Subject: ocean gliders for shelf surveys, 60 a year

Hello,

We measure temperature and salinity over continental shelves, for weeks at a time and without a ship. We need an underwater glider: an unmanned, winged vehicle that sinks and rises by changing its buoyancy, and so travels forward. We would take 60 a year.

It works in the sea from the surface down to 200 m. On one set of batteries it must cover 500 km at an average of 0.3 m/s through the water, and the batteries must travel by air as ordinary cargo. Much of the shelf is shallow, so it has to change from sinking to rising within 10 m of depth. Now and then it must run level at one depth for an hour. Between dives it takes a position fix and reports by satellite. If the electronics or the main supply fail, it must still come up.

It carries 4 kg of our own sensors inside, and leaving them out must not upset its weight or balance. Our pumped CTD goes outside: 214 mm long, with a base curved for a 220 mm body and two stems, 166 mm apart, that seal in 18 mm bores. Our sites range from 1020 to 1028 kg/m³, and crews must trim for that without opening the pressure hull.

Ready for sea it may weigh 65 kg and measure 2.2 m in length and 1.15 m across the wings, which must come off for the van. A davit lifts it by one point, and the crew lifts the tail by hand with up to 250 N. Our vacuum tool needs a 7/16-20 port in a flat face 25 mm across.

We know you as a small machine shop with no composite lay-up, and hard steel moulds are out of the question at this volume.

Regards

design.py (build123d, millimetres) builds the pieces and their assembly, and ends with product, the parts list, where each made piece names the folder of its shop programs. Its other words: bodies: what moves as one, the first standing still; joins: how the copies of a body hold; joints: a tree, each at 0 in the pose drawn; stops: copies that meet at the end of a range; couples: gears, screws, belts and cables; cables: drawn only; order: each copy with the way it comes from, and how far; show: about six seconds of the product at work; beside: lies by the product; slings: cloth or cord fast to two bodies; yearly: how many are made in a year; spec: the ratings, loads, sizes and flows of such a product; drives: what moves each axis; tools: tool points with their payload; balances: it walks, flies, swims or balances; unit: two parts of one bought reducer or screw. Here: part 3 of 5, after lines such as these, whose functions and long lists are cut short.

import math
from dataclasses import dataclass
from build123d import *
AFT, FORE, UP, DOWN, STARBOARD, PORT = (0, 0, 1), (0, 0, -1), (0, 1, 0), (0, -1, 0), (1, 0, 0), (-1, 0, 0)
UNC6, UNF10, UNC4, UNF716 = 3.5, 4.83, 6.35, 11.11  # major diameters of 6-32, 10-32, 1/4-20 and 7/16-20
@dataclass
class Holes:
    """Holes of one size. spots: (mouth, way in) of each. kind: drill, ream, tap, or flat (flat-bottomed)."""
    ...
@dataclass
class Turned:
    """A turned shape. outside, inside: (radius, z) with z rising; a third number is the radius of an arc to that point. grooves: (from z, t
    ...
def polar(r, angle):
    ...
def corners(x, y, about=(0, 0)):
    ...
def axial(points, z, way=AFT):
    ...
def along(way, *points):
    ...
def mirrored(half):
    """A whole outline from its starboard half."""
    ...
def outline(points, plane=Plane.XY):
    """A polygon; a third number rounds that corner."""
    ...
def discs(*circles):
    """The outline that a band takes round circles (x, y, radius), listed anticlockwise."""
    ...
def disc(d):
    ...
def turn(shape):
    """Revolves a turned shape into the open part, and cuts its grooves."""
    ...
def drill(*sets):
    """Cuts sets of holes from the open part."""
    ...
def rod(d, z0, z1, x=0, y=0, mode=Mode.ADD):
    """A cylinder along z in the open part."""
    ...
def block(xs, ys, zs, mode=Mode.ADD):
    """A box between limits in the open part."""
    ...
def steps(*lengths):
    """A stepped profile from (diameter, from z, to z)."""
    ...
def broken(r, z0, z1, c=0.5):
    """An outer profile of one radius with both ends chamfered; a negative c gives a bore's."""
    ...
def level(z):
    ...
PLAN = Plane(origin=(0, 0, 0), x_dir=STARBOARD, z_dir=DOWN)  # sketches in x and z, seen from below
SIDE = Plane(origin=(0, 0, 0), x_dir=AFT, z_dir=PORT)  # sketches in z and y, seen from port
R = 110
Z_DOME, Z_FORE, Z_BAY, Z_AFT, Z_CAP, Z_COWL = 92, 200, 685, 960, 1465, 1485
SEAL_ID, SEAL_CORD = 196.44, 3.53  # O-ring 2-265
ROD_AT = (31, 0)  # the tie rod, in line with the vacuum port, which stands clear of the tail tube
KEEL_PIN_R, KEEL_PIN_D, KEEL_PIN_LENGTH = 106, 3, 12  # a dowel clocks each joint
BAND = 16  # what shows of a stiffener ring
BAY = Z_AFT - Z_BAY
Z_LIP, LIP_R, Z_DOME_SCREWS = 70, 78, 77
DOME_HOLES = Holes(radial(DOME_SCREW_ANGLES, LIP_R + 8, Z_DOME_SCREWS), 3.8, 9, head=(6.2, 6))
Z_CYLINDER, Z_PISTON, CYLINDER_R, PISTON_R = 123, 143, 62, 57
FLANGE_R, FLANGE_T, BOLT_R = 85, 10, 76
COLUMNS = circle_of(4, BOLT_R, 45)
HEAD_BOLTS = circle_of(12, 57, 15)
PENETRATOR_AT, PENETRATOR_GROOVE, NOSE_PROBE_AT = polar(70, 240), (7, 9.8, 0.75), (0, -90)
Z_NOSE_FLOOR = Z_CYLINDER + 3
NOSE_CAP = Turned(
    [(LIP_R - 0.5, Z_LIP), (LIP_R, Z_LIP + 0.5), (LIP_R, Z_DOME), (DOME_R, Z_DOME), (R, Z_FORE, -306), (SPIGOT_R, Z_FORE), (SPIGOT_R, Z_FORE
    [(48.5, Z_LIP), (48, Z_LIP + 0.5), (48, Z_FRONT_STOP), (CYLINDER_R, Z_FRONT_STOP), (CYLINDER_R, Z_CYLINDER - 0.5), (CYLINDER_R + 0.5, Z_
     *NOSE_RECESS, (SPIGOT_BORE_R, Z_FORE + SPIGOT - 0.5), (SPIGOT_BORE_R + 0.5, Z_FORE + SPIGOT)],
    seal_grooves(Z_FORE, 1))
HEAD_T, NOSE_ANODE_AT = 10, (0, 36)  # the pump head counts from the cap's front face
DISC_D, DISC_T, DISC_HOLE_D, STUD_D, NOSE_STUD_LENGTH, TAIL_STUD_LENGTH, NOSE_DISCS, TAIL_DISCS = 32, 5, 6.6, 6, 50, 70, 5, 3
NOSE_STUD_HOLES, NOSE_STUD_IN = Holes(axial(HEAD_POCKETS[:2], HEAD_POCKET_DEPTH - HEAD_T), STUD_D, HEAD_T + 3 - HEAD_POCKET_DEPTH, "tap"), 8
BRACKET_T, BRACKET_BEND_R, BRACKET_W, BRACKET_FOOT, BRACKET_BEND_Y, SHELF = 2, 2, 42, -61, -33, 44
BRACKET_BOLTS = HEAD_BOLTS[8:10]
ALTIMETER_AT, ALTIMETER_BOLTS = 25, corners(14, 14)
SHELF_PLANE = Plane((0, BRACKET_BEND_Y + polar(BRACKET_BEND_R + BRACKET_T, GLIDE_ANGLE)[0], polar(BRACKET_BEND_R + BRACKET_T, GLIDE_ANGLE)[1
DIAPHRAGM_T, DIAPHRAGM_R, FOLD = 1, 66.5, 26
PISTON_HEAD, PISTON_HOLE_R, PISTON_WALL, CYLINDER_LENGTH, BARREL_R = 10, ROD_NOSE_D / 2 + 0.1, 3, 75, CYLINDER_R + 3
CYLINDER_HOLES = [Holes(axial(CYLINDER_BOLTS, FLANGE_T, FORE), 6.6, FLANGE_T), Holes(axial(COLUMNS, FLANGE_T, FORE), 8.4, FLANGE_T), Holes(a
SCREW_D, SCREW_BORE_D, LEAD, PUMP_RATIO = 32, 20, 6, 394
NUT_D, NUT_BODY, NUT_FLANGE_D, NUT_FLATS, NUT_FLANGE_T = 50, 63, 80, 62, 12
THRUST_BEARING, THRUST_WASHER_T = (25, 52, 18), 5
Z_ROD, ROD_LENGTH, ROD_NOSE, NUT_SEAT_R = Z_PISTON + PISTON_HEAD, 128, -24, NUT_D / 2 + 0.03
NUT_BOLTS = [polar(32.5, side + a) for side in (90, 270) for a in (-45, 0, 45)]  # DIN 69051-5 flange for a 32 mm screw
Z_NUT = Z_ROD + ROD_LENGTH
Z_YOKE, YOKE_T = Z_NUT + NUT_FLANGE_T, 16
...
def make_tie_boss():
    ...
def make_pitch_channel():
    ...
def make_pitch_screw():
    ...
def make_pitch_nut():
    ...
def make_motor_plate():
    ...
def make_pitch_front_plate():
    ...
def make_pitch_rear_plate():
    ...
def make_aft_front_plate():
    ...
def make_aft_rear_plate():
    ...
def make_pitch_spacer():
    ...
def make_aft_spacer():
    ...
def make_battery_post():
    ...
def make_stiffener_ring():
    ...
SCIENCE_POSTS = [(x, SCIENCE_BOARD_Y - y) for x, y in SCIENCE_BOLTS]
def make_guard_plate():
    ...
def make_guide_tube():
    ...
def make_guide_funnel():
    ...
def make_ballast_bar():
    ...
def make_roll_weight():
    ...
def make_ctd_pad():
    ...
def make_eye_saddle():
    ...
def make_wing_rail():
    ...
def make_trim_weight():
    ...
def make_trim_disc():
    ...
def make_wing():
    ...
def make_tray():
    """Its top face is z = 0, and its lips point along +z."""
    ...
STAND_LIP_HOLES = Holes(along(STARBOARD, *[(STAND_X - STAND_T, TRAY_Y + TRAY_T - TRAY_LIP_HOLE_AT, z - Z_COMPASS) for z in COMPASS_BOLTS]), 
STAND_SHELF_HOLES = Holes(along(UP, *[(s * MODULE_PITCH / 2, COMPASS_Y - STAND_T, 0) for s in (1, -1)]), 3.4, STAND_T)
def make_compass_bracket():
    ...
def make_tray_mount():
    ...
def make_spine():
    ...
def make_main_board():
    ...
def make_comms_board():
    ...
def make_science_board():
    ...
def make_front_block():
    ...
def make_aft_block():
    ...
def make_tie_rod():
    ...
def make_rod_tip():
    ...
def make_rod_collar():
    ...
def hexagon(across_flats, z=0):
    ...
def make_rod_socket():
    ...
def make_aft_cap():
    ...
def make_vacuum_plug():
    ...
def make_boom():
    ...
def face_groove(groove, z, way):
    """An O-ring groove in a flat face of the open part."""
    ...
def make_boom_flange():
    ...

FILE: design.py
def make_end_flange():
    with BuildPart() as flange:
        extrude(outline(RUDDER_HEAD_OUTLINE), END_FLANGE_T)
        face_groove(END_FLANGE_GROOVE, END_FLANGE_T, -1)
        drill(*END_FLANGE_HOLES)
    return flange.part


def make_rudder_head():
    with BuildPart() as head:
        extrude(outline(RUDDER_HEAD_OUTLINE, level(HEAD_Z[0])), HEAD_Z[1] - HEAD_Z[0])
        drill(*HEAD_FRONT_HOLES, *HEAD_UNDER_HOLES, HEAD_BUSH_SEAT, HEAD_GLAND, HEAD_SIDE_HOLES)
    return head.part


def make_rudder_bush():
    return turned_piece(RUDDER_BUSH)


def make_gear_plug():
    with BuildPart() as plug:
        turn(GEAR_PLUG)
        block((-10, 10), (-GEAR_PLUG_SLOT / 2, GEAR_PLUG_SLOT / 2), (GEAR_PLUG_END, GEAR_PLUG_END + GEAR_PLUG_SLOT), Mode.SUBTRACT)
    return plug.part


def make_rudder_shaft():
    with BuildPart() as shaft:
        turn(RUDDER_SHAFT)
        for side in (1, -1):
            block((side * TANG_T / 2, side * 4), (-4, 4), TANG, Mode.SUBTRACT)
        block((SHAFT_FLAT, 3), (-3, 3), (RUDDER_BEARING[0], WHEEL_FACE), Mode.SUBTRACT)
        drill(TANG_HOLES)
    return shaft.part


def fin_section(y, front, thickness):
    rear = RUDDER_Z - RUDDER_T / 2 - 1
    chord = rear - front
    side = [(RUDDER_T / 2, rear), (thickness / 2, front + 0.4 * chord), (thickness / 3, front + 0.1 * chord)]
    with BuildSketch(PLAN.offset(-y)) as section:
        with BuildLine():
            Spline(*side, (0, front), tangents=((-0.06, -1), (-1, 0)), tangent_scalars=(1, 0.4))
            mirror(about=Plane.YZ)
            Line(side[0], (-RUDDER_T / 2, rear))
        make_face()
    return section.sketch.face()


def top_section(y, half, front, rear):
    point = TOP_SIDE * (rear - front) * half / TOP_ROWS[1][1]
    return outline([(0, front), (half, front + point), (half, rear - point), (0, rear), (-half, rear - point), (-half, front + point)], PLAN.offset(-y))


FIN_HOLES = Holes([((s * 20, BOOM_Y + y, RUDDER_Z + z), (-s, 0, 0)) for y, z in FIN_SCREWS for s in (1, -1)], 3.4, 9, head=(6.2, 6.5))
PIVOT_HOLE = Holes(along(DOWN, (0, TOP_ROWS[-1][0], RUDDER_Z)), 5, TOP_ROWS[-1][0] - FIN_TOP, head=(6.4, PIVOT_HEAD))
BELLY_HOLES = Holes(along(UP, *[(x, BOOM_Y + HEAD_BOTTOM - 6, RUDDER_Z + z) for x, z in BELLY_SCREWS]), 3.4, 6, head=(6.2, 3.5))
RUDDER_HOLES = Holes(along(PORT, *[(RUDDER_T / 2, y, 0) for y in TANG_SCREWS]), 3.4, RUDDER_T, sink=6.7)
HEAD_ROOM = (RUDDER_Z + HEAD_Z[0] - END_FLANGE_T - 5, RUDDER_Z + HEAD_Z[1] + 0.3)
HEAD_ROOM_HALF = 11.6


def make_fin():
    """Pod, fin and top plate in one; it drops over the boom, the antenna and the rudder head. It bears on the sides of the antenna's seat, and stands clear of the antenna."""
    head_room = mirrored([(HEAD_ROOM_HALF, BOOM_Y - 25), (HEAD_ROOM_HALF, BOOM_Y + HEAD_TOP + 0.3, HEAD_CORNER_R)])
    (front, _), (rear, _), (_, top), (top_front, _) = ANTENNA_OUTLINE
    collar_d, nose = POD_COLLAR
    with BuildPart() as fin:
        loft([outline(mirrored([(half, y0, half / 7), (half, y1, 0.7 * half)]), level(z)) for z, half, y0, y1 in POD_ROWS])
        loft([fin_section(*row) for row in FIN_ROWS])
        loft([top_section(*row) for row in TOP_ROWS], ruled=True)
        rod(collar_d, nose, POD_ROWS[0][0] + 1, y=BOOM_Y)
        with Locations(*[(s * LUG_AT[0], FIN_TOP - LUG_HEIGHT / 2 + 0.5, RUDDER_Z + LUG_AT[1]) for s in (1, -1)]):
            Cylinder(LUG_D / 2, LUG_HEIGHT + 1, rotation=(90, 0, 0))
        rod(BOOM_D + 0.4, nose - 1, HEAD_ROOM[0] + 1, y=BOOM_Y, mode=Mode.SUBTRACT)
        block((-BOOM_D / 2 - 0.2, BOOM_D / 2 + 0.2), (BOOM_Y - 25, BOOM_Y), (nose - 1, HEAD_ROOM[0] + 1), Mode.SUBTRACT)
        extrude(outline(head_room, level(HEAD_ROOM[0])), HEAD_ROOM[1] - HEAD_ROOM[0], mode=Mode.SUBTRACT)
        for half, height, beyond in ((SEAT_W / 2 + 3, 12, 3), (SEAT_W / 2 + 0.2, SEAT_TOP + 0.5, 0.5), (ANTENNA_FOOT[0] / 2 + 0.6, SEAT_TOP + 7, 0.5)):  # weld, seat, foot with its screws
            block((-half, half), (BOOM_Y, BOOM_Y + height), (SEAT_Z[0] - beyond, SEAT_Z[1] + beyond), Mode.SUBTRACT)
        extrude(outline([(front - 2.5, BOOM_Y), (rear + 1, BOOM_Y), (rear + 1, BOOM_Y + top + 1), (top_front - 1, BOOM_Y + top + 1)], SIDE), ANTENNA_T / 2 + 1, both=True, mode=Mode.SUBTRACT)
        drill(Holes(along(UP, (0, BOOM_Y, RUDDER_Z)), 7, POD_Y[1] - BOOM_Y + 1), FIN_HOLES, PIVOT_HOLE)
    return fin.part


def make_belly_cover():
    top = POD_Y[0] - 0.3
    with BuildPart() as belly:
        extrude(outline(mirrored(BELLY_PLAN), PLAN.offset(-top)), BELLY_T, dir=DOWN)
        with BuildSketch(PLAN.offset(BELLY_T - top)):
            with Locations((0, sum(KEEL_Z) / 2)):
                RectangleRounded(KEEL_W, KEEL_Z[1] - KEEL_Z[0], 6)
        extrude(amount=top - BELLY_T - KEEL_BOTTOM, taper=5)
        block((0.3 - BOOM_D / 2, BOOM_D / 2 - 0.3), (top - 0.5, BOOM_Y - BOOM_D / 2), (BELLY_PLAN[1][1], HEAD_ROOM[0] - 4))
        block((-HEAD_ROOM_HALF - 0.2, HEAD_ROOM_HALF + 0.2), (BOOM_Y + HEAD_BOTTOM, top + 1), HEAD_ROOM, Mode.SUBTRACT)
        drill(Holes(along(DOWN, (0, BOOM_Y + HEAD_BOTTOM, RUDDER_Z)), 20, HEAD_BOTTOM - GEAR_PLUG_END + 0.4, "flat"), BELLY_HOLES)
    return belly.part


def make_rudder():
    low, high = POD_Y[1] + RUDDER_GAP - BOOM_Y, FIN_TOP - RUDDER_GAP - BOOM_Y
    with BuildPart() as rudder:
        loft([PLAN.offset(-y) * discs((0, 0, RUDDER_T / 2), (0, edge - RUDDER_TE_R, RUDDER_TE_R)) for y, edge in zip((low, high), RUDDER_TE)])
        extrude(outline([(RUDDER_TE[0] - RUDDER_CLIP[0], low - 1), (RUDDER_TE[0] + 1, low - 1), (RUDDER_TE[0] + 1, low + RUDDER_CLIP[1])], SIDE), RUDDER_T, both=True, mode=Mode.SUBTRACT)
        block((-TANG_T / 2 - 0.05, TANG_T / 2 + 0.05), (low, TANG[1] + 1), (-RUDDER_T, 3.2), Mode.SUBTRACT)
        drill(RUDDER_HOLES, Holes(along(DOWN, (0, high, 0)), 3.4, 9, "flat"))
    return rudder.part


def make_pivot_screw():
    with BuildPart() as pivot:
        turn(PIVOT)
        block((-PIVOT_SLOT / 2, PIVOT_SLOT / 2), (-4, 4), (PIVOT_HEAD - PIVOT_SLOT, PIVOT_HEAD), Mode.SUBTRACT)
    return pivot.part


def make_tail_tube():
    return turned_piece(TAIL_TUBE)


def make_front_clamp():
    return plate(outline(FRONT_CLAMP_OUTLINE), FRONT_CLAMP_T, *FRONT_CLAMP_HOLES, clamp_side_holes(FRONT_CLAMP_T))


def make_aft_clamp():
    return plate(outline(AFT_CLAMP_OUTLINE), AFT_CLAMP_T, *AFT_CLAMP_HOLES, clamp_side_holes(AFT_CLAMP_T), CLAMP_FOOT_HOLE, SHELL_SCREW_HOLE)


def make_socket_shell():
    """The underside of its top lies on y = 0."""
    (port, starboard), (down, slant), t, r = GUARD_SHELL_X, GUARD_SHELL_LEGS, GUARD_SHELL_T, GUARD_SHELL_BEND_R
    (dx, dy), (nx, ny) = polar(slant, -GUARD_SHELL_SLANT), polar(t, 90 - GUARD_SHELL_SLANT)
    inner = [(port, -down), (port, 0, r), (starboard, 0, r), (starboard + dx, dy)]
    outer = [(starboard + dx + nx, dy + ny), (starboard + t * math.tan(math.radians(GUARD_SHELL_SLANT / 2)), t, r + t), (port - t, t, r + t), (port - t, -down)]
    return plate(outline(inner + outer), GUARD_SHELL_LENGTH, GUARD_SHELL_HOLE)


def make_crossbar():
    return plate(outline(CROSSBAR_OUTLINE), CROSSBAR_T, *CROSSBAR_HOLES, CROSSBAR_SET)

def tube(d, bore, length, z=0):
    return turned_piece(Turned(steps((d, z, z + length)), steps((bore, z, z + length))))


def make_weight_tube():
    """Drawn with its slot on top."""
    (d, wall), length = WEIGHT_TUBE, WEIGHT_TUBE_Z[1] - WEIGHT_TUBE_Z[0]
    with BuildPart() as barrel:
        turn(Turned(steps((d, 0, length)), steps((d - 2 * wall, 0, length))))
        with BuildSketch(PLAN) as slot:
            SlotCenterPoint((0, sum(WEIGHT_SLOT) / 2), (0, WEIGHT_SLOT[1]), WEIGHT_SLOT_W)
        extrude(slot.sketch, d, dir=UP, mode=Mode.SUBTRACT)
        drill(FLOOD_HOLES)
    return barrel.part


def make_drop_weight():
    return turned_piece(DROP_WEIGHT, WEIGHT_BORE, WEIGHT_HOLE)


def make_release_spring():
    return tube(SPRING_D, SPRING_D - 2 * SPRING_WIRE, SPRING_FITTED)


def bladder_skin(inlet):
    """The two skins are bonded round their rims and round the screw's hole only, and drawn empty."""
    with BuildSketch() as sketch:
        add(outline(BLADDER_OUTLINE))
        for place, d in [(BLADDER_BOLT, 4.5)] + [(BLADDER_INLET, SCREEN_D + 0.2)] * inlet:
            with Locations(place):
                Circle(d / 2, mode=Mode.SUBTRACT)
    return plate(sketch.sketch, BLADDER_T)


def make_upper_skin():
    return bladder_skin(inlet=True)


def make_lower_skin():
    return bladder_skin(inlet=False)


# ---------------------------------------------------------------- thruster


def make_motor_mount():
    return turned_piece(MOTOR_MOUNT, MOTOR_MOUNT_HOLES)


def make_thruster_can():
    return turned_piece(CAN, CAN_HOLE, CAN_SPANNER_HOLES)


def make_magnet_rotor():
    return turned_piece(ROTOR, ROTOR_BORE, ROTOR_SET)


def make_hub_sleeve():
    return turned_piece(SLEEVE, SLEEVE_KEY_HOLES)


def hub_slots():
    return [outline([(s * HUB_SLOT_FLOOR, HUB_SLOT_W / 2, 2), (s * 24, HUB_SLOT_W / 2), (s * 24, -HUB_SLOT_W / 2), (s * HUB_SLOT_FLOOR, -HUB_SLOT_W / 2, 2)], level(BLADE_PIN[1] - BLADE_ROOT_R)) for s in (1, -1)]


def make_propeller_hub():
    with BuildPart() as hub:
        turn(HUB)
        for side in (1, -1):
            block((-20, 20), (side * HUB_FLATS / 2, side * 20), (HUB_FLATS_FROM, STUB_END), Mode.SUBTRACT)
        for slot in hub_slots():
            extrude(slot, STUB_END, mode=Mode.SUBTRACT)
        drill(HUB_PIN_HOLES, HUB_KEY_HOLES)
    return hub.part


def make_blade():
    with BuildPart() as blade:
        with BuildSketch(PLAN):
            SlotCenterPoint((0, 8), (0, 0), 2 * BLADE_ROOT_R)
            Circle(1.65, mode=Mode.SUBTRACT)
        extrude(amount=BLADE_ROOT_T / 2, both=True)
        for z, chord, thickness, angle in BLADE_ROWS:
            with BuildSketch(level(z)):
                Ellipse(chord / 2, thickness / 2, rotation=90 - angle)
        loft()
    return blade.part


# ---------------------------------------------------------------- bought parts


def stack(*lengths, bore=0):
    """A round part from (diameter, from z, to z)."""
    return turned_piece(Turned(steps(*lengths), steps((bore, lengths[0][1], lengths[-1][2])) if bore else ()))


CAP_HEADS = {2: (3.8, 1.5), 3: (5.5, 2.5), UNC6: (5.7, 2.8), 4: (7, 3), UNF10: (7.9, 4), 5: (8.5, 4), 6: (10, 5), UNC4: (9.5, 4.8), 8: (13, 6)}  # head, key


def screw(d, length, kind="cap"):
    shank = [(0.4 * d, -length), (d / 2, 0.1 * d - length)]
    head, key = CAP_HEADS[d]
    profile, top, socket = {"cap": ([(d / 2, 0), (head / 2, 0), (head / 2, 0.9 * d), (0.45 * head, d)], d, 0.55 * d),
                            "button": ([(d / 2, 0), (0.95 * d, 0), (0.95 * d, 0.08 * d), (0.39 * d, 0.55 * d, -1.1 * d)], 0.55 * d, 0.3 * d),
                            "sunk": ([(d / 2, -0.62 * d), (1.12 * d, 0)], 0, 0.4 * d), "set": ([(d / 2, 0)], 0, 0.4 * d)}[kind]
    with BuildPart() as part:
        turn(Turned(shank + profile))
        extrude(hexagon(key if kind == "cap" else 0.5 * d + 0.5 * (kind != "set"), top), -socket, mode=Mode.SUBTRACT)
    return part.part


def nut(d, across_flats, height):
    return plate(hexagon(across_flats), height, Holes(axial([(0, 0)], 0), d, height))


def lock_nut(d, across_flats, body, height):
    with BuildPart() as lock:
        extrude(hexagon(across_flats), body)
        rod(across_flats - 0.5, body, height)
        rod(d, 0, height, mode=Mode.SUBTRACT)
    return lock.part


def make_penetrator():
    with BuildPart() as penetrator:
        turn(Turned(steps((6, -8, 0), (11, 0, 4)), steps((3.2, -8, 4))))
        face_groove(PENETRATOR_GROOVE, 0, 1)
        for side in (1, -1):
            block((-6, 6), (side * 4.5, side * 6), (1.5, 4), Mode.SUBTRACT)
    return penetrator.part


def o_ring(bore, cord):
    with BuildPart() as ring:
        Torus((bore + cord) / 2, cord / 2)
    return ring.part


def dowel(d, length):
    return turned_piece(Turned(broken(d / 2, 0, length, 0.3)))


def bearing(bore, outside, width):
    """Inner ring, and outer ring with balls and shields."""
    split = bore + 0.32 * (outside - bore)
    return tube(split, bore, width), tube(outside, split + 0.2, width)


def clip(outside, groove, thickness, mouth):
    with BuildPart() as ring:
        with BuildSketch():
            Circle(outside / 2)
            Circle(groove / 2, mode=Mode.SUBTRACT)
            Rectangle(outside, mouth, align=(Align.MIN, Align.CENTER), mode=Mode.SUBTRACT)
        extrude(amount=thickness)
    return ring.part


def make_diaphragm():
    t, mid, rim = DIAPHRAGM_T, (CYLINDER_R - PISTON_R) / 2, Z_CYLINDER - Z_PISTON - 0.2
    sea_side = [(PISTON_HOLE_R, -t), (PISTON_R + t, -t, 2 + t), (PISTON_R + t, FOLD + mid - t, mid - t - 0.05), (CYLINDER_R - t, FOLD + mid - t, mid - t - 0.05), (CYLINDER_R - t, rim), (DIAPHRAGM_R, rim)]
    dry_side = [(DIAPHRAGM_R, rim + t), (CYLINDER_R, rim + t), (CYLINDER_R, FOLD + mid, mid - 0.05), (PISTON_R, FOLD + mid, mid - 0.05), (PISTON_R, 0, 2), (PISTON_HOLE_R, 0)]
    with BuildPart() as diaphragm:
        revolve(outline(sea_side + dry_side, Plane.XZ), Axis.Z)
    return diaphragm.part


def make_ball_screw():
    """Counts from its shoulder; sold hollow, with its collar, and the end machined, bored and keywayed."""
    tip, collar, step, groove, end = [z - Z_SCREW_SHOULDER for z in (Z_SCREW_TIP, Z_SCREW_COLLAR, Z_RADIAL - 3, Z_RADIAL + 7, Z_GEARBOX - 4)]
    with BuildPart() as spindle:
        turn(Turned(steps((SCREW_D, tip, collar), (SCREW_COLLAR_D, collar, 0), (THRUST_BEARING[0] + 0.01, 0, step), (20.01, step, end)), grooves=[(groove, groove + 1.3, 9.5)]))
        rod(SCREW_BORE_D, tip, collar - 6, mode=Mode.SUBTRACT)
        rod(12, end - 24, end, mode=Mode.SUBTRACT)
        block((0, 7.8), (-2, 2), (end - 24, end), Mode.SUBTRACT)
    return spindle.part


NUT_SCREW_HOLES = Holes(axial(NUT_BOLTS, NUT_FLANGE_T, FORE), 6.6, NUT_FLANGE_T)


def make_ball_nut():
    with BuildPart() as ball_nut:
        turn(Turned(steps((NUT_D, -NUT_BODY, 0), (NUT_FLANGE_D, 0, NUT_FLANGE_T)), steps((SCREW_D + 0.2, -NUT_BODY, NUT_FLANGE_T))))
        block((-NUT_FLATS / 2, NUT_FLATS / 2), (-NUT_FLANGE_D, NUT_FLANGE_D), (-NUT_BODY, NUT_FLANGE_T), Mode.INTERSECT)
        drill(NUT_SCREW_HOLES)
    return ball_nut.part


def make_pump_gearbox():
    return turned_piece(Turned(steps((32, -3, 0), (52, 0, GEARBOX_LENGTH)), steps((12.1, -3, 19.9), (42, 19.9, 60.1), (12.1, 60.1, GEARBOX_LENGTH))), GEARBOX_HOLES)


def make_pump_output():
    with BuildPart() as shaft:
        turn(Turned(steps((12, -26, 20), (40, 20, 60))))  # shaft and planet carrier
        block((4, 7.5), (-2, 2), (-24, -6))  # key 4 x 4
    return shaft.part


def make_pump_motor():
    return turned_piece(Turned(steps((35, 0, MOTOR_LENGTH)), steps((6.2, 0, 8), (25, 8, MOTOR_LENGTH - 12), (6.2, MOTOR_LENGTH - 12, MOTOR_LENGTH))))


def make_pump_rotor():
    return stack((12, -31.5, -4), (6, -4, 9), (24, 9, MOTOR_LENGTH - 13), (6, MOTOR_LENGTH - 13, MOTOR_LENGTH + BRAKE_LENGTH - 4))


def gearmotor_shaft(d, out, flat=9):
    with BuildPart() as shaft:
        rod(d, -out, 20)
        block((-d, d), (0.5 - d / 2, -d), (-out, flat - out), Mode.SUBTRACT)
    return shaft.part


def gearmotor():
    return turned_piece(Turned(steps((12, -2, 0), (22, 0, 34), (21, 34, 36), (22, 36, GEARMOTOR_LENGTH)), [*steps((4.1, -2, 21)), (0, 21), (0, GEARMOTOR_LENGTH)]), GEARMOTOR_HOLES)


def make_rudder_motor():
    """Its threaded nose points along -z."""
    return turned_piece(Turned(steps((10, -6, 0), (13, 0, 44), (12, 44, 52)), [*steps((3.1, -6, 21)), (0, 21), (0, 52)]))


def potentiometer(length):
    return turned_piece(Turned(steps((10, -10, 0), (13, 0, length)), [*steps((4.1, -10, length - 6)), (0, length - 6), (0, length)]))


def make_end_switch():
    """A reed switch in a clip for a 12 mm column; it looks along -x."""
    length, width, thickness = SWITCH_SIZE
    return plate(outline([(x, y, 2) for x, y in corners(length / 2, width / 2, (width / 2 - length / 2, 0))], level(-thickness / 2)), thickness, Holes(axial([(0, 0)], -thickness / 2), 12, thickness))


def bevel_gear(teeth, mate, hub, first, bore, flat):
    """A straight bevel gear with its apex at the origin; first: the angle of a gap; flat: the way to its bore's flat, and how far."""
    cone, distance = math.atan2(teeth, mate), MODULE * math.hypot(teeth, mate) / 2
    virtual = distance * math.tan(cone)
    base = virtual * math.cos(math.radians(20))

    def place(s, height):
        return s * math.sin(cone) + height * s / distance * math.cos(cone), -s * math.cos(cone) + height * s / distance * math.sin(cone)

    def involute(r):
        angle = math.acos(min(base / r, 1))
        return math.tan(angle) - angle

    def gap(z):
        flank = []
        for height in (MODULE * k for k in (-1.25, -0.6, -0.2, 0.2, 0.6, 1, 1.3)):
            half = ((math.pi * MODULE / 4 + 0.02) / virtual + involute(virtual + height) - involute(virtual)) / math.cos(cone)
            r, depth = place(distance, height)
            flank.append((r * z / depth, math.degrees(half)))
        return outline([polar(r, a) for r, a in flank] + [polar(r, -a) for r, a in flank[::-1]], level(z))

    toe, under = distance - BEVEL_FACE, -1.5 * MODULE
    blank = [place(toe, under), place(toe, MODULE), place(distance, MODULE), place(distance, under)]
    cutter = Solid.make_loft([gap(blank[1][1] + 0.3).outer_wire(), gap(blank[3][1] - 0.1).outer_wire()], ruled=True)
    with BuildPart() as gear:
        revolve(outline([(0, hub[0][1]), *hub[:1], *blank, *hub[1:], (0, hub[-1][1])], Plane.XZ), Axis.Z)
        with PolarLocations(0, teeth, first):
            add(cutter, mode=Mode.SUBTRACT)
        with BuildSketch(level(-20)):
            Circle(bore / 2)
            with PolarLocations(flat[1] + bore / 2, 1, flat[0]):
                Rectangle(bore, bore, mode=Mode.SUBTRACT)
        extrude(amount=20, mode=Mode.SUBTRACT)
    return gear.part


def make_bevel_pinion():
    return bevel_gear(PINION_TEETH, WHEEL_TEETH, [(2, -4.45), (3.3, -12)], 180 / PINION_TEETH, 3.03, (90, 1))


def make_bevel_wheel():
    return bevel_gear(WHEEL_TEETH, PINION_TEETH, [(3, WHEEL_FACE), (4, -4.7), (4, -7.5), (2.7, -7.5), (2.7, RUDDER_BEARING[1])], 0, 3.99, (0, SHAFT_FLAT))


def make_cell_pack():
    """Ten C cells in a shrink sleeve, with welded tabs, a diode and two leads."""
    r = CELL_D / 2
    column = Turned([(r - 1, 0), (r, 1), (r, CELL_LENGTH - 0.6), (r - 0.6, CELL_LENGTH), (r, CELL_LENGTH + 0.6), (r, PACK_LENGTH - 1), (r - 1, PACK_LENGTH)])
    with BuildPart() as pack:
        extrude(outline(PACK_CELLS, level(2)), PACK_LENGTH - 4)
        with Locations(*PACK_CELLS):
            add(turned_piece(column))
    return pack.part


def flanged_socket(face, shroud, bolts):
    """A keyed panel socket with its plug in; its flange lies on z = 0."""
    with BuildPart() as socket:
        extrude(discs(*[(x, y, 4.5) for x, y in bolts]), 2)
        extrude(level(-12) * face, 12)
        extrude(shroud, PLUG_OUT)
        drill(Holes(axial(bolts, 0), 3.4, 2))
    return socket.part


def make_harness_socket():
    return flanged_socket(disc(SOCKET_D - 0.6), disc(SOCKET_D + 2), SOCKET_BOLTS)


def feed_through(window, bolts):
    """A panel feed-through with both its plugs in; the inner one has a latch."""
    x, y = window[0] / 2, window[1] / 2
    with BuildPart() as socket:
        add(flanged_socket(outline([(u, v, 1) for u, v in corners(x - 0.3, y - 0.3)]), outline(corners(x + 1, y + 1)), bolts))
        block((1 - x, x - 1), (2 - y, y - 2), (-PLUG_IN, -12))
        block((-2.5, 2.5), (y - 2, y - 0.5), (2 - PLUG_IN, -12))
    return socket.part


UNIT_HOLES = Holes(axial([(0, MODULE_PITCH / 2), (0, -MODULE_PITCH / 2)], 0), 3, 7, "tap", True)
JACK_D, JACK_LENGTH, JACK_HEIGHT, JACK_X = 4, 6, 6, 8


def unit(width, length, height):
    """A boxed unit that stands on z = 0, with two tapped holes underneath."""
    return plate(outline([(x, y, 2) for x, y in corners(width / 2, length / 2)]), height, UNIT_HOLES)


def radio_unit(width, length, height):
    """A unit with an MMCX jack, and its plug, in the end that faces aft."""
    with BuildPart() as radio:
        add(unit(width, length, height))
        with Locations((JACK_X, -length / 2 - JACK_LENGTH / 2, JACK_HEIGHT)):
            Cylinder(JACK_D / 2, JACK_LENGTH, rotation=(90, 0, 0))
    return radio.part


ALTIMETER_TAPPED = Holes(axial(ALTIMETER_BOLTS, 0, FORE), 3, 4, "tap")


def make_grommet():
    return turned_piece(Turned([(10.2, -2), (11.2, -1), (11.2, 0.5), (12.5, 0.5), (12.5, TRAY_T + 1.5), (12, TRAY_T + 2)], broken(8, -2, TRAY_T + 2, -0.5), [(0, TRAY_T, TRAY_WINDOW_D / 2)]))


def make_altimeter():
    with BuildPart() as altimeter:
        extrude(outline([(x, y, 4) for x, y in corners(18, 18)]), -4)
        turn(Turned([(12, -18), (15, -15, -3), (15, -4)]))
        drill(ALTIMETER_TAPPED)
    return altimeter.part


def make_ctd():
    """x points out from the hull's skin."""
    stem = Turned(steps((CTD_STEM_D, -24, -8), (CTD_PORT_D - 0.15, -8, 1)), steps((6, -24, 1)), [(CTD_SEAL_R - R - 1.35, CTD_SEAL_R - R + 1.35, 7.45)])
    with BuildPart() as ctd:
        with BuildSketch(Plane.YZ.offset(-6)):
            RectangleRounded(62, 214, 12)
        extrude(amount=12)
        rod(2 * R + 8, -110, 110, x=-R, mode=Mode.INTERSECT)
        for side in (1, -1):
            block((0.5, 6), (side * 22.4, side * 23.6), (-110, 110), Mode.SUBTRACT)  # seams of the base's edge strips
        with BuildSketch(Plane.YZ):
            with Locations(*[(0, z) for z in CTD_POSTS]):
                RectangleRounded(34, 44, 9)
        extrude(amount=30, taper=6)
        rod(2 * R, -110, 110, x=-R, mode=Mode.SUBTRACT)
        rod(16, *CTD_POSTS, x=18)  # conductivity cell
        for z in CTD_POSTS:
            rod(21, z, z - math.copysign(29, z), x=18)  # its collars
        rod(8, CTD_POSTS[0] - 34, CTD_POSTS[0], x=18)  # intake with the thermistor
        with Locations(*[Plane((0, 0, z), z_dir=STARBOARD).location for z in CTD_STEMS]):
            add(turned_piece(stem))
    return ctd.part


def make_eye_bolt():
    with BuildPart() as eye:
        turn(Turned([(5, -10), (5, 0), (12.5, 0), (12.5, 3), (7, 9)]))
        with Locations((0, 0, 22.5)):
            Torus(17.5, 5, rotation=(0, 90, 0))
    return eye.part


def fitting(stem, across_flats, lengths, bore, neck=0):
    """A 7/16-20 bulkhead fitting with a hexagon on z = 0. neck: the length of its O-ring's seat."""
    with BuildPart() as part:
        extrude(hexagon(across_flats), 7)
        rod(UNF716, -stem, -neck)
        rod(9.25, -stem, 0)
        for d, z0, z1 in lengths:
            rod(d, z0, z1)
        rod(bore, -50, 50, mode=Mode.SUBTRACT)
    return part.part


def make_relief_valve():
    """The sea presses its poppet shut."""
    with BuildPart() as valve:
        add(fitting(16, 19, [(17, 7, 10)], 5))
        rod(14, 7, 12)
    return valve.part


def make_bladder_elbow():
    with BuildPart() as elbow:
        turn(Turned(steps((22, 0, 1.5), (13, 1.5, 14))))
        with Locations((0, 8, 8)):
            Cylinder(5, 16, rotation=(90, 0, 0))
            Cylinder(1.5, 16, rotation=(90, 0, 0), mode=Mode.SUBTRACT)
        rod(4, 0, 10, mode=Mode.SUBTRACT)
        rod(SCREEN_D - 0.04, 0, SCREEN_T - BLADDER_T, mode=Mode.SUBTRACT)
    return elbow.part


def make_antenna():
    """Counts from the boom's axis: blade, foot, and the stem in which its four leads are potted."""
    width, height = ANTENNA_FOOT
    with BuildPart() as antenna:
        extrude(outline(ANTENNA_OUTLINE, SIDE), ANTENNA_T / 2, both=True)
        block((-width / 2, width / 2), (SEAT_TOP, SEAT_TOP + height), (SEAT_Z[0] + 1, SEAT_Z[1] - 1))
        with Locations(Plane((0, SEAT_TOP, ANTENNA_Z), z_dir=UP).location):
            add(turned_piece(Turned([(3.5, -6.5), (STEM_BORE / 2 - 0.04, -6), (STEM_BORE / 2 - 0.04, 0)], grooves=[STEM_GROOVE])))
        drill(ANTENNA_HOLES)
    return antenna.part


def make_burn_bushing():
    """Its narrow end goes through the clamp, and takes the lead's plug."""
    outside = [(BURN_NOSE_D / 2 - 0.5, BURN_NOSE), (BURN_NOSE_D / 2, BURN_NOSE + 0.5), (BURN_NOSE_D / 2, -4), (4, -2), (4, WEIGHT_SEAT), *steps((13, WEIGHT_SEAT, WEIGHT_SEAT + 3), (7, WEIGHT_SEAT + 3, BURN_GAP[0]))]
    return turned_piece(Turned(outside, steps((BURN_WIRE_D, BURN_NOSE, BURN_GAP[0])), [(-0.75, 0, 3)]))


def make_burn_wire():
    return stack((FERRULE_D, BURN_PIN, BURN_NOSE), (BURN_WIRE_D, BURN_NOSE, BURN_GAP[1]), (BURN_SLEEVE_D, BURN_GAP[1], BURN_FREE_END), (BURN_WIRE_D, BURN_FREE_END, BURN_SHOULDER), (FERRULE_D, BURN_SHOULDER, BURN_END - 1))


def make_burn_anchor():
    """It screws into the weight, and insulates the wire from it; the ferrule in its end is sealed over."""
    front = Z_ANCHOR - 6
    with BuildPart() as anchor:
        extrude(hexagon(10, front), Z_ANCHOR - front)
        turn(Turned(steps((8, Z_ANCHOR, Z_ANCHOR + ANCHOR_THREAD), (6.4, Z_ANCHOR + ANCHOR_THREAD, BURN_END))))
        for d, z0, z1 in ((3.2, front, BURN_FREE_END), (BURN_WIRE_D, BURN_FREE_END, BURN_SHOULDER), (FERRULE_D, BURN_SHOULDER, BURN_END)):
            rod(d, z0, z1, mode=Mode.SUBTRACT)
    return anchor.part


def make_burn_plug():
    """A rubber boot, which grips the bushing's nose."""
    with BuildPart() as boot:
        turn(Turned([(2.5, BURN_PLUG_END), (5, BURN_PIN - 2), (5, -5.5), (4, -4.5)]))
        rod(BURN_NOSE_D - 0.2, BURN_NOSE, 0, mode=Mode.SUBTRACT)
        rod(FERRULE_D, BURN_PIN - 0.5, BURN_NOSE, mode=Mode.SUBTRACT)
    return boot.part


def power_plug():
    return stack((6.2, -14, 0), (POWER_PLUG_D, 0, 22), (POWER_PLUG_D + 1, 22, 36))


def make_blade_pin():
    return turned_piece(Turned([(1.2, -16), (1.5, -15.5), (1.5, 0), (2.6, 0), (0, 1.8, -2.8)]))


# ---------------------------------------------------------------- places

HULL = Plane((0, 0, R), x_dir=(-1, 0, 0), z_dir=(0, 1, 0)).location


def at(x, y, z, way=AFT, across=STARBOARD):
    return HULL * Plane((x, y, z), x_dir=across, z_dir=way).location


def tail(x, y, z, way=AFT):
    return at(x, y, Z_COWL + z, way)


def on(z, way=AFT):
    return at(0, 0, z, way)


def over_tray(x, z):
    return at(x, TRAY_Y + TRAY_T, Z_TRAY + z, UP)


def under_tray(x, z):
    return at(x, TRAY_Y, Z_TRAY + z, DOWN)


def heads(place, holes, lift=0):
    return [place * seat for seat in holes.seats(lift)]


def middles(grooves):
    return [Pos(0, 0, (z0 + z1) / 2) for z0, z1, _ in grooves]


def point(x, y, z):
    return [-x, z, y + R]


def direction(way):
    return [-way[0], way[2], way[1]]


P_HEAD, P_BRACKET, P_CHANNEL, P_FLANGE = on(Z_LIP), on(Z_LIP - HEAD_T), at(0, PITCH_Y, Z_CHANNEL), on(Z_GEAR_FLANGE)
P_MOTOR_PLATE = P_CHANNEL * Pos(0, 0, CHANNEL_LENGTH)
P_PITCH_MOTOR = P_MOTOR_PLATE * Pos(0, 0, MOTOR_PLATE_T)
Z_PUMP_MOTOR, Z_HARNESS_SOCKET = Z_GEARBOX + GEARBOX_LENGTH, Z_TIE_PLATE + TIE_PLATE_T
P_RINGS = [on(Z_BAY), at(0, 0, Z_AFT, FORE, PORT)]
P_GUARD_SOCKETS = [[at(x, y, z, way) for z, way in ((Z_FORE_GUARD, FORE), (Z_AFT_GUARD + GUARD_T, AFT))] for x, y in GUARD_SOCKETS]
Z_SCIENCE = Z_AFT_GUARD + GUARD_T - SCIENCE_POST
P_CTD, P_SADDLE = on(Z_BAY + BAY / 2) * Rot(0, 0, CTD_ANGLE), at(0, R, Z_BAY)
P_RAILS = [on(Z_BAY) * Rot(0, 0, a) * Pos(R, 0, 0) for a in (0, 180)]
OUTWARD = Plane((0, 0, 0), z_dir=STARBOARD).location
TRAY_TOP, BOARD_Y = TRAY_Y + TRAY_T, TRAY_Y + BOARD_POST
P_BLOCKS = [at(*ROD_AT, Z_TRAY + z) for z in (FRONT_BLOCK_Z, AFT_BLOCK_Z)]
P_MOUNT, Z_ROD_SOCKET = tail(0, TRAY_Y, CAP_FLOOR), Z_TIE_ROD + TIE_ROD_LENGTH - SOCKET_DEPTH
P_BOOM_FLANGE, P_END_FLANGE = tail(0, BOOM_LOW, CAP_FACE), tail(0, BOOM_Y, BOOM_END - END_SOCKET)
P_RUDDER, P_SHAFT, P_RUDDER_MOTOR = tail(0, BOOM_Y, RUDDER_Z), tail(0, BOOM_Y, RUDDER_Z, UP), tail(0, BOOM_Y, RUDDER_Z + HEAD_Z[0], FORE)
P_TAIL, P_THRUSTER, P_THRUSTER_MOTOR = tail(0, 0, 0), tail(0, 0, TAIL), tail(0, 0, TAIL + MOUNT_Z, FORE)
P_CLAMPS = [(tail(0, 0, FRONT_CLAMP_Z), FRONT_CLAMP_T), (tail(0, 0, AFT_CLAMP_Z), AFT_CLAMP_T)]
P_CROSSBAR, P_BLADES = tail(0, 0, CROSSBAR_Z), [P_THRUSTER * Rot(0, 0, a) * Pos(BLADE_PIN[0], 0, BLADE_PIN[1]) for a in (0, 180)]
P_BLADDER_BOLT = tail(BLADDER_BOLT[0], CLAMP_FOOT - 2 * BLADDER_T, BLADDER_BOLT[1], DOWN)
P_ANTENNA, P_RELEASE, P_SOCKET_SHELL = tail(0, BOOM_Y, 0), tail(0, WEIGHT_Y, FRONT_CLAMP_Z), tail(0, LOBE_TOP, AFT_CLAMP_Z)
POWER_SOCKET_Z, GREEN_PLUG_Z = AFT_CLAMP_Z - 10, AFT_CLAMP_Z + 50
TRIMMED = TRIM_POCKETS[::2]  # half of the pockets are filled
# Each stud: its seat, the discs on it, its length, and how far it is screwed in.
P_STUDS = [*[(p, NOSE_DISCS, NOSE_STUD_LENGTH, NOSE_STUD_IN) for p in heads(P_HEAD, NOSE_STUD_HOLES)], *[(tail(x, y, CAP_FACE), TAIL_DISCS, TAIL_STUD_LENGTH, TAIL_STUD_IN) for x, y in TAIL_STUDS]]
P_STAND, RED_PLUG_AT = on(Z_TRAY + Z_COMPASS), (-50, (POWER_PLUG_D + 1) / 2 - R, 200)
UNIT_SIZES = {"satellite": (41, 45, 12), "radio": (36, 51, 10), "beacon": (30, 44, 10), "compass": (33, 40, 11), "recombiner": (36, 44, 12), "resistor": (28, 60, 10), "air pump": (28, 70, 26), "reserve": (44, 54, 30)}

if __name__ == "__main__":
    hull_seal, ring, guard, pack = o_ring(SEAL_ID, SEAL_CORD), make_stiffener_ring(), make_guard_plate(), make_cell_pack()

    column, bush, frame_rail, pitch_spacer, aft_spacer, post = make_column(), make_yoke_bush(), make_frame_rail(), make_pitch_spacer(), make_aft_spacer(), make_battery_post()
    wing_rail, wing, trim_weight, pad, collar, blade, trim_disc = make_wing_rail(), make_wing(), make_trim_weight(), make_ctd_pad(), make_rod_collar(), make_blade(), make_trim_disc()
    guard_socket, battery_socket = [feed_through(*sizes) for sizes in zip(SOCKET_WINDOWS, GUARD_SOCKET_BOLTS)]
    radial_bearing, front_bearing, rear_bearing, rudder_bearing, rotor_bearing = bearing(20, 32, 7), bearing(5, 16, 5), bearing(8, 16, 5), bearing(4, 9, 4), bearing(10, 19, 5)
    probe, bulkhead = stack((4, -6, 0), (7, 0, 22)), fitting(24, 19, [(15, 7, 34)], 7)
    m3x6, m3x8, m4x10 = screw(3, 6, "button"), screw(3, 8, "button"), screw(4, 10, "button")
    ballast_bar, end_switch, m4_nut = make_ballast_bar(), make_end_switch(), nut(4, WING_NUT_AF, 3.2)
    assembly = Compound(children=[
        on(0) * make_nose_cap(),  # Nose cap-1
        on(0) * make_dome(),  # Dome-1
        *[p * screw(UNC6, 9.5) for p in heads(on(0), DOME_HOLES)],  # Dome screw
        P_HEAD * make_pump_head(),  # Pump head-1
        *[at(x, y, Z_LIP - HEAD_T - BRACKET_T * ((x, y) in BRACKET_BOLTS), FORE) * screw(4, 20) for x, y in HEAD_BOLTS],  # Head screw
        P_BRACKET * make_altimeter_bracket(),  # Altimeter bracket-1
        P_BRACKET * SHELF_PLANE.location * Pos(0, ALTIMETER_AT, -BRACKET_T) * make_altimeter(),  # Altimeter-1
        *[p * m3x6 for p in heads(P_BRACKET, altimeter_holes())],  # Altimeter screw
        at(*NOSE_ANODE_AT, Z_LIP - HEAD_T, FORE) * stack((4, -8, 0), (12.7, 0, 12.7)),  # Nose anode-1
        *[p * Pos(0, 0, length - sunk) * stack((STUD_D, -length, 0)) for p, _, length, sunk in P_STUDS[:2]],  # Nose stud
        *[p * Pos(0, 0, length - sunk) * stack((STUD_D, -length, 0)) for p, _, length, sunk in P_STUDS[2:]],  # Tail stud
        *[p * Pos(0, 0, k * DISC_T) * trim_disc for p, count, *_ in P_STUDS for k in range(count)],  # Trim disc
        *[p * Pos(0, 0, count * DISC_T) * lock_nut(STUD_D, 10, 5.2, 7) for p, count, *_ in P_STUDS],  # Trim nut
        at(*PENETRATOR_AT, Z_LIP, FORE) * make_penetrator(),  # Penetrator-1
        at(*PENETRATOR_AT, Z_LIP - PENETRATOR_GROOVE[2] / 2) * o_ring(7, 1),  # Penetrator seal-1
        at(*PENETRATOR_AT, Z_CYLINDER) * stack((5.2, -3, FLANGE_T), (6.6, FLANGE_T, FLANGE_T + 1.5), bore=3.2),  # Cable sleeve-1
        at(*NOSE_PROBE_AT, Z_NOSE_FLOOR) * probe,  # Leak probe-1
        on(Z_PISTON) * make_diaphragm(),  # Diaphragm-1
        on(Z_PISTON) * make_retainer(),  # Retainer-1
        on(Z_PISTON) * make_piston(),  # Piston-1
        on(Z_ROD) * make_piston_rod(),  # Piston rod-1
        on(Z_CYLINDER) * make_cylinder(),  # Cylinder-1
        *[p * screw(6, 20) for p in heads(on(Z_CYLINDER), CYLINDER_HOLES[0])],  # Cylinder screw
        *[at(x, y, Z_CYLINDER + FLANGE_T) * column for x, y in COLUMNS],  # Column
        *[at(*COLUMNS[3], z) * Rot(0, 0, SWITCH_ANGLE) * end_switch for z in Z_SWITCHES],  # End switch
        on(Z_NUT) * make_ball_nut(),  # Ball nut-1
        on(Z_SCREW_SHOULDER) * make_ball_screw(),  # Ball screw-1
        on(Z_YOKE) * make_yoke(),  # Yoke-1
        *[at(x, y, Z_YOKE + 0.5) * bush for x, y in COLUMNS[::2]],  # Yoke bush
        *[p * screw(6, 30) for p in heads(on(Z_YOKE), YOKE_HOLES[0])],  # Yoke screw
        *[p * stack((YOKE_MAGNET[0], 0, YOKE_MAGNET[1])) for p in heads(on(Z_YOKE), MAGNET_HOLE, -MAGNET_HOLE.depth)],  # Yoke magnet
        on(Z_SCREW_SHOULDER) * tube(THRUST_BEARING[1] - 0.4, THRUST_BEARING[0], THRUST_WASHER_T),  # Thrust shaft washer-1
        on(Z_SCREW_SHOULDER) * tube(THRUST_BEARING[1], THRUST_BEARING[0] + 2, THRUST_BEARING[2] - THRUST_WASHER_T, THRUST_WASHER_T),  # Thrust housing washer-1
        on(Z_THRUST) * make_thrust_plate(),  # Thrust plate-1
        *[p * screw(8, 30) for p in heads(on(Z_THRUST), THRUST_AFT_HOLES[2])],  # Column screw
        at(*SOUNDER_AT, Z_THRUST, FORE, UP) * unit(*SOUNDER_SIZE),  # Altimeter transceiver-1
        *[p * screw(3, 20) for p in heads(on(Z_THRUST), THRUST_AFT_HOLES[5])],  # Transceiver screw
        on(Z_RADIAL) * radial_bearing[0],  # Screw bearing inner-1
        on(Z_RADIAL) * radial_bearing[1],  # Screw bearing outer-1
        on(Z_RADIAL + 7) * clip(23.4, 19, 1.2, 4),  # Circlip-1
        P_FLANGE * make_gearbox_flange(),  # Gearbox flange-1
        *[p * screw(5, 12) for p in heads(P_FLANGE, GEAR_FLANGE_HOLES[1])],  # Gearbox screw
        *[p * screw(6, 16) for p in heads(P_FLANGE, GEAR_FLANGE_HOLES[2])],  # Rail front screw
        *[at(x, y, Z_GEARBOX) * screw(6, 20) for x, y in FLANGE_BOLTS],  # Flange screw
        on(Z_GEARBOX) * make_pump_gearbox(),  # Pump gearbox-1
        on(Z_GEARBOX) * make_pump_output(),  # Pump output shaft-1
        on(Z_PUMP_MOTOR) * make_pump_motor(),  # Pump motor-1
        on(Z_PUMP_MOTOR) * make_pump_rotor(),  # Pump rotor-1
        on(Z_PUMP_MOTOR + MOTOR_LENGTH) * tube(45, 6.2, BRAKE_LENGTH),  # Pump brake-1
        *[at(x, y, Z_GEARBOX) * frame_rail for x, y in RAILS_AT],  # Frame rail
        at(*STROKE_POT_AT, Z_CHANNEL) * potentiometer(130),  # Stroke pot-1
        at(*STROKE_POT_AT, Z_YOKE) * stack((4, 1, 134)),  # Stroke pot rod-1
        on(Z_TIE_PLATE) * make_tie_plate(),  # Tie plate-1
        *[p * screw(6, 20) for p in heads(on(Z_TIE_PLATE), TIE_PLATE_HOLES[0])],  # Rail rear screw
        at(*ROD_AT, Z_HARNESS_SOCKET) * make_tie_boss(),  # Tie boss-1
        at(*ROD_AT, Z_TIE_PLATE, FORE) * nut(10, 16, 5),  # Boss nut-1
        at(*SOCKET_AT, Z_HARNESS_SOCKET) * make_harness_socket(),  # Harness socket-1
        *[p * screw(3, 8) for p in heads(on(Z_TIE_PLATE), TIE_PLATE_HOLES[2], 2)],  # Harness screw
        P_CHANNEL * make_pitch_channel(),  # Pitch channel-1
        *[p * screw(3, 20) for p in heads(on(Z_THRUST), THRUST_FRONT_HOLES[0])],  # Channel screw
        P_CHANNEL * make_pitch_screw(),  # Pitch screw-1
        at(0, PITCH_Y, Z_PITCH_NUT) * make_pitch_nut(),  # Pitch nut-1
        P_CHANNEL * front_bearing[0],  # Front bearing inner-1
        P_CHANNEL * front_bearing[1],  # Front bearing outer-1
        at(0, PITCH_Y, Z_CHANNEL, FORE) * lock_nut(5, 8, 4.7, 6.2),  # Bearing nut-1
        P_CHANNEL * Pos(0, 0, NUT_ROOM_END + 3) * rear_bearing[0],  # Rear bearing inner-1
        P_CHANNEL * Pos(0, 0, NUT_ROOM_END + 3) * rear_bearing[1],  # Rear bearing outer-1
        P_MOTOR_PLATE * make_motor_plate(),  # Motor plate-1
        P_PITCH_MOTOR * gearmotor(),  # Pitch motor-1
        P_PITCH_MOTOR * gearmotor_shaft(4, 16),  # Pitch motor shaft-1
        *[p * screw(2, 8, "sunk") for p in heads(P_MOTOR_PLATE, MOTOR_PLATE_HOLES[1])],  # Pitch motor screw
        *[P_PITCH_MOTOR * Pos(x, y) * screw(3, 10) for x, y in CHANNEL_BOLTS],  # Motor plate screw
        *[p * screw(3, 4, "set") for p in heads(P_CHANNEL, PITCH_SCREW_SET, -0.5) + heads(P_THRUSTER, ROTOR_SET, -0.5)],  # Shaft set screw
        at(*PITCH_POT_AT, Z_THRUST, FORE) * potentiometer(90),  # Pitch pot-1
        at(*PITCH_POT_AT, Z_PITCH_NUT) * stack((4, -102, 8)),  # Pitch pot rod-1
        on(Z_FORE) * make_fore_hull(),  # Fore hull-1
        *[p * m * hull_seal for p, shape in ((on(0), NOSE_CAP), (P_RINGS[0], STIFFENER), (P_RINGS[1], STIFFENER), (P_TAIL, AFT_CAP)) for m in middles(shape.grooves)],  # Hull seal
        *[at(0, -KEEL_PIN_R, z - KEEL_PIN_LENGTH / 2) * dowel(KEEL_PIN_D, KEEL_PIN_LENGTH) for z in (Z_FORE, Z_CAP)],  # Cap pin
        *[p * Pos(0, -KEEL_PIN_R, -KEEL_PIN_LENGTH / 2) * dowel(KEEL_PIN_D, BAND + KEEL_PIN_LENGTH) for p in P_RINGS],  # Ring pin
        on(Z_PITCH_PACK - FRONT_PLATE_T) * make_pitch_front_plate(),  # Pitch front plate-1
        on(Z_PITCH_END) * make_pitch_rear_plate(),  # Pitch rear plate-1
        *[on(Z_PITCH_PACK + k * PACK_LENGTH) * Rot(0, 0, a) * pack for k in range(PITCH_LAYERS) for a in PITCH_PACKS],  # Pitch pack
        *[at(x, y, Z_PITCH_PACK) * pitch_spacer for x, y in PITCH_SPACERS],  # Pitch spacer
        *[at(x, y, Z_PITCH_END + END_PLATE_T) * screw(4, 16, "button") for x, y in PITCH_SPACERS],  # Pitch plate screw
        *[at(x, y, z - FRONT_PLATE_T, FORE) * screw(4, 20, "button") for z, spacers in ((Z_PITCH_PACK, PITCH_SPACERS), (Z_AFT_PACK, AFT_SPACERS)) for x, y in spacers],  # Front plate screw
        at(*BATTERY_SCREW_AT, Z_PITCH_PACK) * tube(10, 5.3, 1),  # Battery washer-1
        at(*BATTERY_SCREW_AT, Z_PITCH_PACK + 1) * screw(UNF10, 22.2),  # Battery screw-1
        on(Z_BAY + BAND) * Rot(0, 0, CTD_ANGLE) * make_bay_shell(),  # Bay shell-1
        *[p * ring for p in P_RINGS],  # Stiffener ring
        *[at(x, y, Z_BAY + (BAY + BAY_ROD_LENGTH) / 2) * stack((4, -BAY_ROD_LENGTH, 0)) for x, y in BAY_RODS],  # Bay rod
        *[p * m4_nut for place in P_RINGS for p in heads(place, RING_FACE_HOLES[2])],  # Bay nut
        *[on(z) * guard for z in (Z_FORE_GUARD, Z_AFT_GUARD)],  # Guard plate
        *[p * m4x10 for place in P_RINGS for p in heads(place, RING_FACE_HOLES[0], GUARD_T)],  # Guard screw
        *[p * guard_socket for p in P_GUARD_SOCKETS[0]],  # Guard socket
        *[p * battery_socket for p in P_GUARD_SOCKETS[1]],  # Battery socket
        *[p * Pos(x, y, 2) * m3x6 for end in zip(*P_GUARD_SOCKETS) for p, bolts in zip(end, GUARD_SOCKET_BOLTS) for x, y in bolts],  # Socket screw
        at(*ROD_AT, Z_BAY + GUARD_SEAT) * make_guide_tube(),  # Guide tube-1
        at(*ROD_AT, Z_AFT_GUARD + GUARD_T) * make_guide_funnel(),  # Guide funnel-1
        *[at(x, y, Z_BAY + GUARD_SEAT) * ballast_bar for x, y in BALLAST_AT],  # Ballast bar
        *[at(x, y, z, way) * screw(5, 12, "button") for z, way in ((Z_FORE_GUARD, FORE), (Z_AFT_GUARD + GUARD_T, AFT)) for x, y in BALLAST_AT],  # Ballast screw
        on(Z_BAY + GUARD_SEAT) * Rot(0, 0, ROLL_ANGLE) * make_roll_weight(),  # Roll weight-1
        at(*ROLL_WEIGHT_AT, Z_FORE_GUARD, FORE) * screw(6, 16),  # Roll weight screw-1
        *[at(x, y, Z_AFT_GUARD + GUARD_T, FORE) * tube(4.2, 3, SCIENCE_POST) for x, y in SCIENCE_POSTS],  # Science standoff
        at(0, SCIENCE_BOARD_Y, Z_SCIENCE, FORE) * make_science_board(),  # Science board-1
        *[at(x, y, Z_SCIENCE - BOARD_T, FORE) * m3x8 for x, y in SCIENCE_POSTS],  # Science board screw
        P_CTD * Pos(R, 0, 0) * make_ctd(),  # CTD-1
        *[P_CTD * Pos(CTD_SEAL_R, 0, z) * OUTWARD * o_ring(14.5, 2) for z in CTD_STEMS],  # CTD seal
        *[P_CTD * Rot(0, 0, -90) * Pos(0, PAD_FACE, z) * pad for z in CTD_STEMS],  # CTD pad
        *[P_CTD * Pos(PAD_FACE - 8, 0, z) * OUTWARD * nut(16, 24, 8) for z in CTD_STEMS],  # CTD nut
        P_SADDLE * make_eye_saddle(),  # Eye saddle-1
        *[p * screw(5, 14, "sunk") for p in heads(P_SADDLE, SADDLE_HOLES)],  # Saddle screw
        at(0, R + SADDLE_PAD[1], Z_BAY + EYE_Z, UP) * make_eye_bolt(),  # Lifting eye-1
        *[p * wing_rail for p in P_RAILS],  # Wing rail
        *[p * screw(UNF10, 15.9) for place in P_RAILS for p in heads(place, WING_RAIL_HOLES)],  # Wing rail screw
        *[p * Pos(0.1, 0, z) * OUTWARD * trim_weight for p in P_RAILS for z in TRIMMED],  # Trim weight
        *[p * PLAN.offset(WING_SCREW_SEAT).location * Pos(*spot) * m4_nut for p in P_RAILS for spot in (WING_HOOK_AT, WING_LOCK_AT)],  # Wing lock nut
        *[p * screw(4, 14, "button") for place in P_RAILS for p in heads(place, WING_SCREW_HOLES)],  # Wing lock screw
        *[p * PLAN.location * wing for p in P_RAILS],  # Wing
        *[at(x, y, Z_AFT + RING_WEB) * post for x, y in BATTERY_POSTS],  # Battery post
        on(Z_AFT_PACK - FRONT_PLATE_T) * make_aft_front_plate(),  # Aft front plate-1
        on(Z_AFT_END) * make_aft_rear_plate(),  # Aft rear plate-1
        *[on(Z_AFT_PACK + k * PACK_LENGTH) * Rot(0, 0, a) * pack for k in range(AFT_LAYERS) for a in AFT_PACKS],  # Aft pack
        *[at(x, y, Z_AFT_PACK) * aft_spacer for x, y in AFT_SPACERS],  # Aft spacer
        *[at(x, y, Z_AFT_END + END_PLATE_T) * screw(4, 16, "button") for x, y in AFT_SPACERS],  # Aft plate screw
        *[at(x, y, Z_AFT_PACK) * screw(UNC4, 22.2) for x, y in BATTERY_POSTS[:2]],  # Post screw
        on(Z_AFT) * make_aft_hull(),  # Aft hull-1
        at(0, TRAY_TOP, Z_TRAY, DOWN) * make_tray(),  # Tray-1
        *[at(x, TRAY_Y, Z_TRAY + z, UP) * make_grommet() for x, z in TRAY_WINDOWS],  # Grommet
        *[at(x, TRAY_Y, Z_TRAY + z, UP) * tube(4.2, 3, BOARD_POST) for x, z in TRAY_POSTS],  # Board standoff
        *[under_tray(x, z) * tube(8, 4.3, BLOCK_POST) for x, z in BLOCK_POSTS],  # Block standoff
        at(ROD_AT[0], TRAY_TOP + SPINE_SECTION[1] / 2, Z_TRAY + SPINE_Z) * make_spine(),  # Spine-1
        at(0, BOARD_Y, Z_TRAY + MAIN_BOARD_Z, UP) * make_main_board(),  # Main board-1
        at(0, BOARD_Y, Z_TRAY + COMMS_BOARD_Z, UP) * make_comms_board(),  # Comms board-1
        *[at(x, BOARD_Y + BOARD_T, Z_TRAY + z, UP) * m3x8 for x, z in TRAY_POSTS],  # Board screw
        over_tray(*SATELLITE_AT) * radio_unit(*UNIT_SIZES["satellite"]),  # Satellite modem-1
        over_tray(*RADIO_AT) * radio_unit(*UNIT_SIZES["radio"]),  # Radio modem-1
        over_tray(*BEACON_AT) * radio_unit(*UNIT_SIZES["beacon"]),  # Argos beacon-1
        over_tray(*RECOMBINER_AT) * unit(*UNIT_SIZES["recombiner"]),  # Recombiner-1
        P_STAND * make_compass_bracket(),  # Compass bracket-1
        at(0, COMPASS_Y, Z_TRAY + Z_COMPASS, UP, AFT) * unit(*UNIT_SIZES["compass"]),  # Compass-1
        *[p * m3x6 for p in heads(P_STAND, STAND_SHELF_HOLES)],  # Compass screw
        *[p * m4x10 for p in heads(P_STAND, STAND_LIP_HOLES)],  # Compass bracket screw
        *[p * Pos(0, 0, -STAND_T - TRAY_T) * Rot(180, 0, 0) * m4_nut for p in heads(P_STAND, STAND_LIP_HOLES)],  # Compass bracket nut
        over_tray(*RESISTOR_AT) * unit(*UNIT_SIZES["resistor"]),  # Brake resistor-1
        under_tray(*AIR_PUMP_AT) * unit(*UNIT_SIZES["air pump"]),  # Air pump-1
        under_tray(*RESERVE_AT) * unit(*UNIT_SIZES["reserve"]),  # Reserve pack-1
        *[under_tray(x, z) * m3x6 for x, z in UPPER_UNIT_BOLTS],  # Module screw
        *[over_tray(x, z) * m3x6 for x, z in LOWER_UNIT_BOLTS[:2]],  # Air pump screw
        *[over_tray(x, z) * m3x6 for x, z in LOWER_UNIT_BOLTS[2:]],  # Reserve screw
        under_tray(*DESICCANT_AT) * plate(outline([(x, y, 5) for x, y in corners(10, 33)]), 10),  # Desiccant-1

        P_MOUNT * make_tray_mount(),  # Tray mount-1
        *[over_tray(x, z) * screw(4, 12, "button") for x, z in TRAY_MOUNT_BOLTS],  # Tray screw
        *[p * screw(5, 40) for p in heads(P_MOUNT, MOUNT_HOLES[0])],  # Mount screw
        at(*ROD_AT, Z_TIE_ROD) * make_tie_rod(),  # Tie rod-1
        at(*ROD_AT, Z_TIE_ROD) * make_rod_tip(),  # Rod tip-1
        *[at(*ROD_AT, z) * collar for z in Z_COLLARS],  # Rod collar
        at(*ROD_AT, Z_ROD_SOCKET) * make_rod_socket(),  # Rod socket-1
        at(ROD_AT[0], ROD_AT[1] - 5, Z_TIE_ROD + TIE_PINS[0], UP) * dowel(CROSS_PIN_D, 10),  # Tip pin-1
        *[at(ROD_AT[0], ROD_AT[1] - 7, Z_TIE_ROD + z, UP) * dowel(CROSS_PIN_D, 14) for z in TIE_PINS[1:]],  # Cross pin
        P_BLOCKS[0] * make_front_block(),  # Front block-1
        P_BLOCKS[1] * make_aft_block(),  # Aft block-1
        *[at(x, ROD_AT[1] + BLOCK_Y[0], Z_TRAY + z, DOWN) * screw(4, 30, "button") for x, z in BLOCK_POSTS],  # Block screw
        P_TAIL * make_aft_cap(),  # Aft cap-1
        tail(*ROD_AT, PORT_FACE) * make_vacuum_plug(),  # Vacuum plug-1
        tail(*AIR_PORT_AT, CAP_BOSS) * fitting(22, 16, [(9.4, -34, -22), (9.4, 7, 19)], 3),  # Air fitting-1
        *[tail(x, y, z - PORT_GLAND[1] / 2) * o_ring(11, 1.5) for (x, y), z in ((ROD_AT, PORT_FACE), (AIR_PORT_AT, CAP_BOSS))],  # Port seal
        tail(*RELIEF_AT, CAP_FACE) * make_relief_valve(),  # Relief valve-1
        *[tail(x, y, CAP_FACE) * bulkhead for x, y in BULKHEADS],  # Bulkhead connector
        tail(*SENSOR_AT, CAP_FLOOR, FORE) * fitting(14, 19, [(19, 7, 40)], 2, neck=SENSOR_PORT.depth),  # Pressure sensor-1
        tail(*SENSOR_AT, CAP_FLOOR + SENSOR_PORT.depth / 2) * o_ring(8.92, 1.83),  # Sensor seal-1
        tail(*TAIL_ANODE_AT, CAP_FACE) * stack((6, -9, 0), (19, 0, 25.4)),  # Tail anode-1
        tail(*TAIL_PROBE_AT, CAP_FLOOR, FORE) * probe,  # Leak probe-2
        P_TAIL * make_boom(),  # Boom-1
        P_BOOM_FLANGE * make_boom_flange(),  # Boom flange-1
        P_BOOM_FLANGE * Pos(0, 0, BOOM_FLANGE_GROOVE[2] / 2) * o_ring(22, 1.5),  # Boom seal-1
        *[P_BOOM_FLANGE * Pos(x, y, BOOM_FLANGE[2]) * screw(5, 16) for x, y in BOOM_BOLTS],  # Boom screw
        P_END_FLANGE * make_end_flange(),  # End flange-1
        P_END_FLANGE * Pos(0, 0, END_FLANGE_T - END_FLANGE_GROOVE[2] / 2) * o_ring(16, 1.5),  # Head seal-1
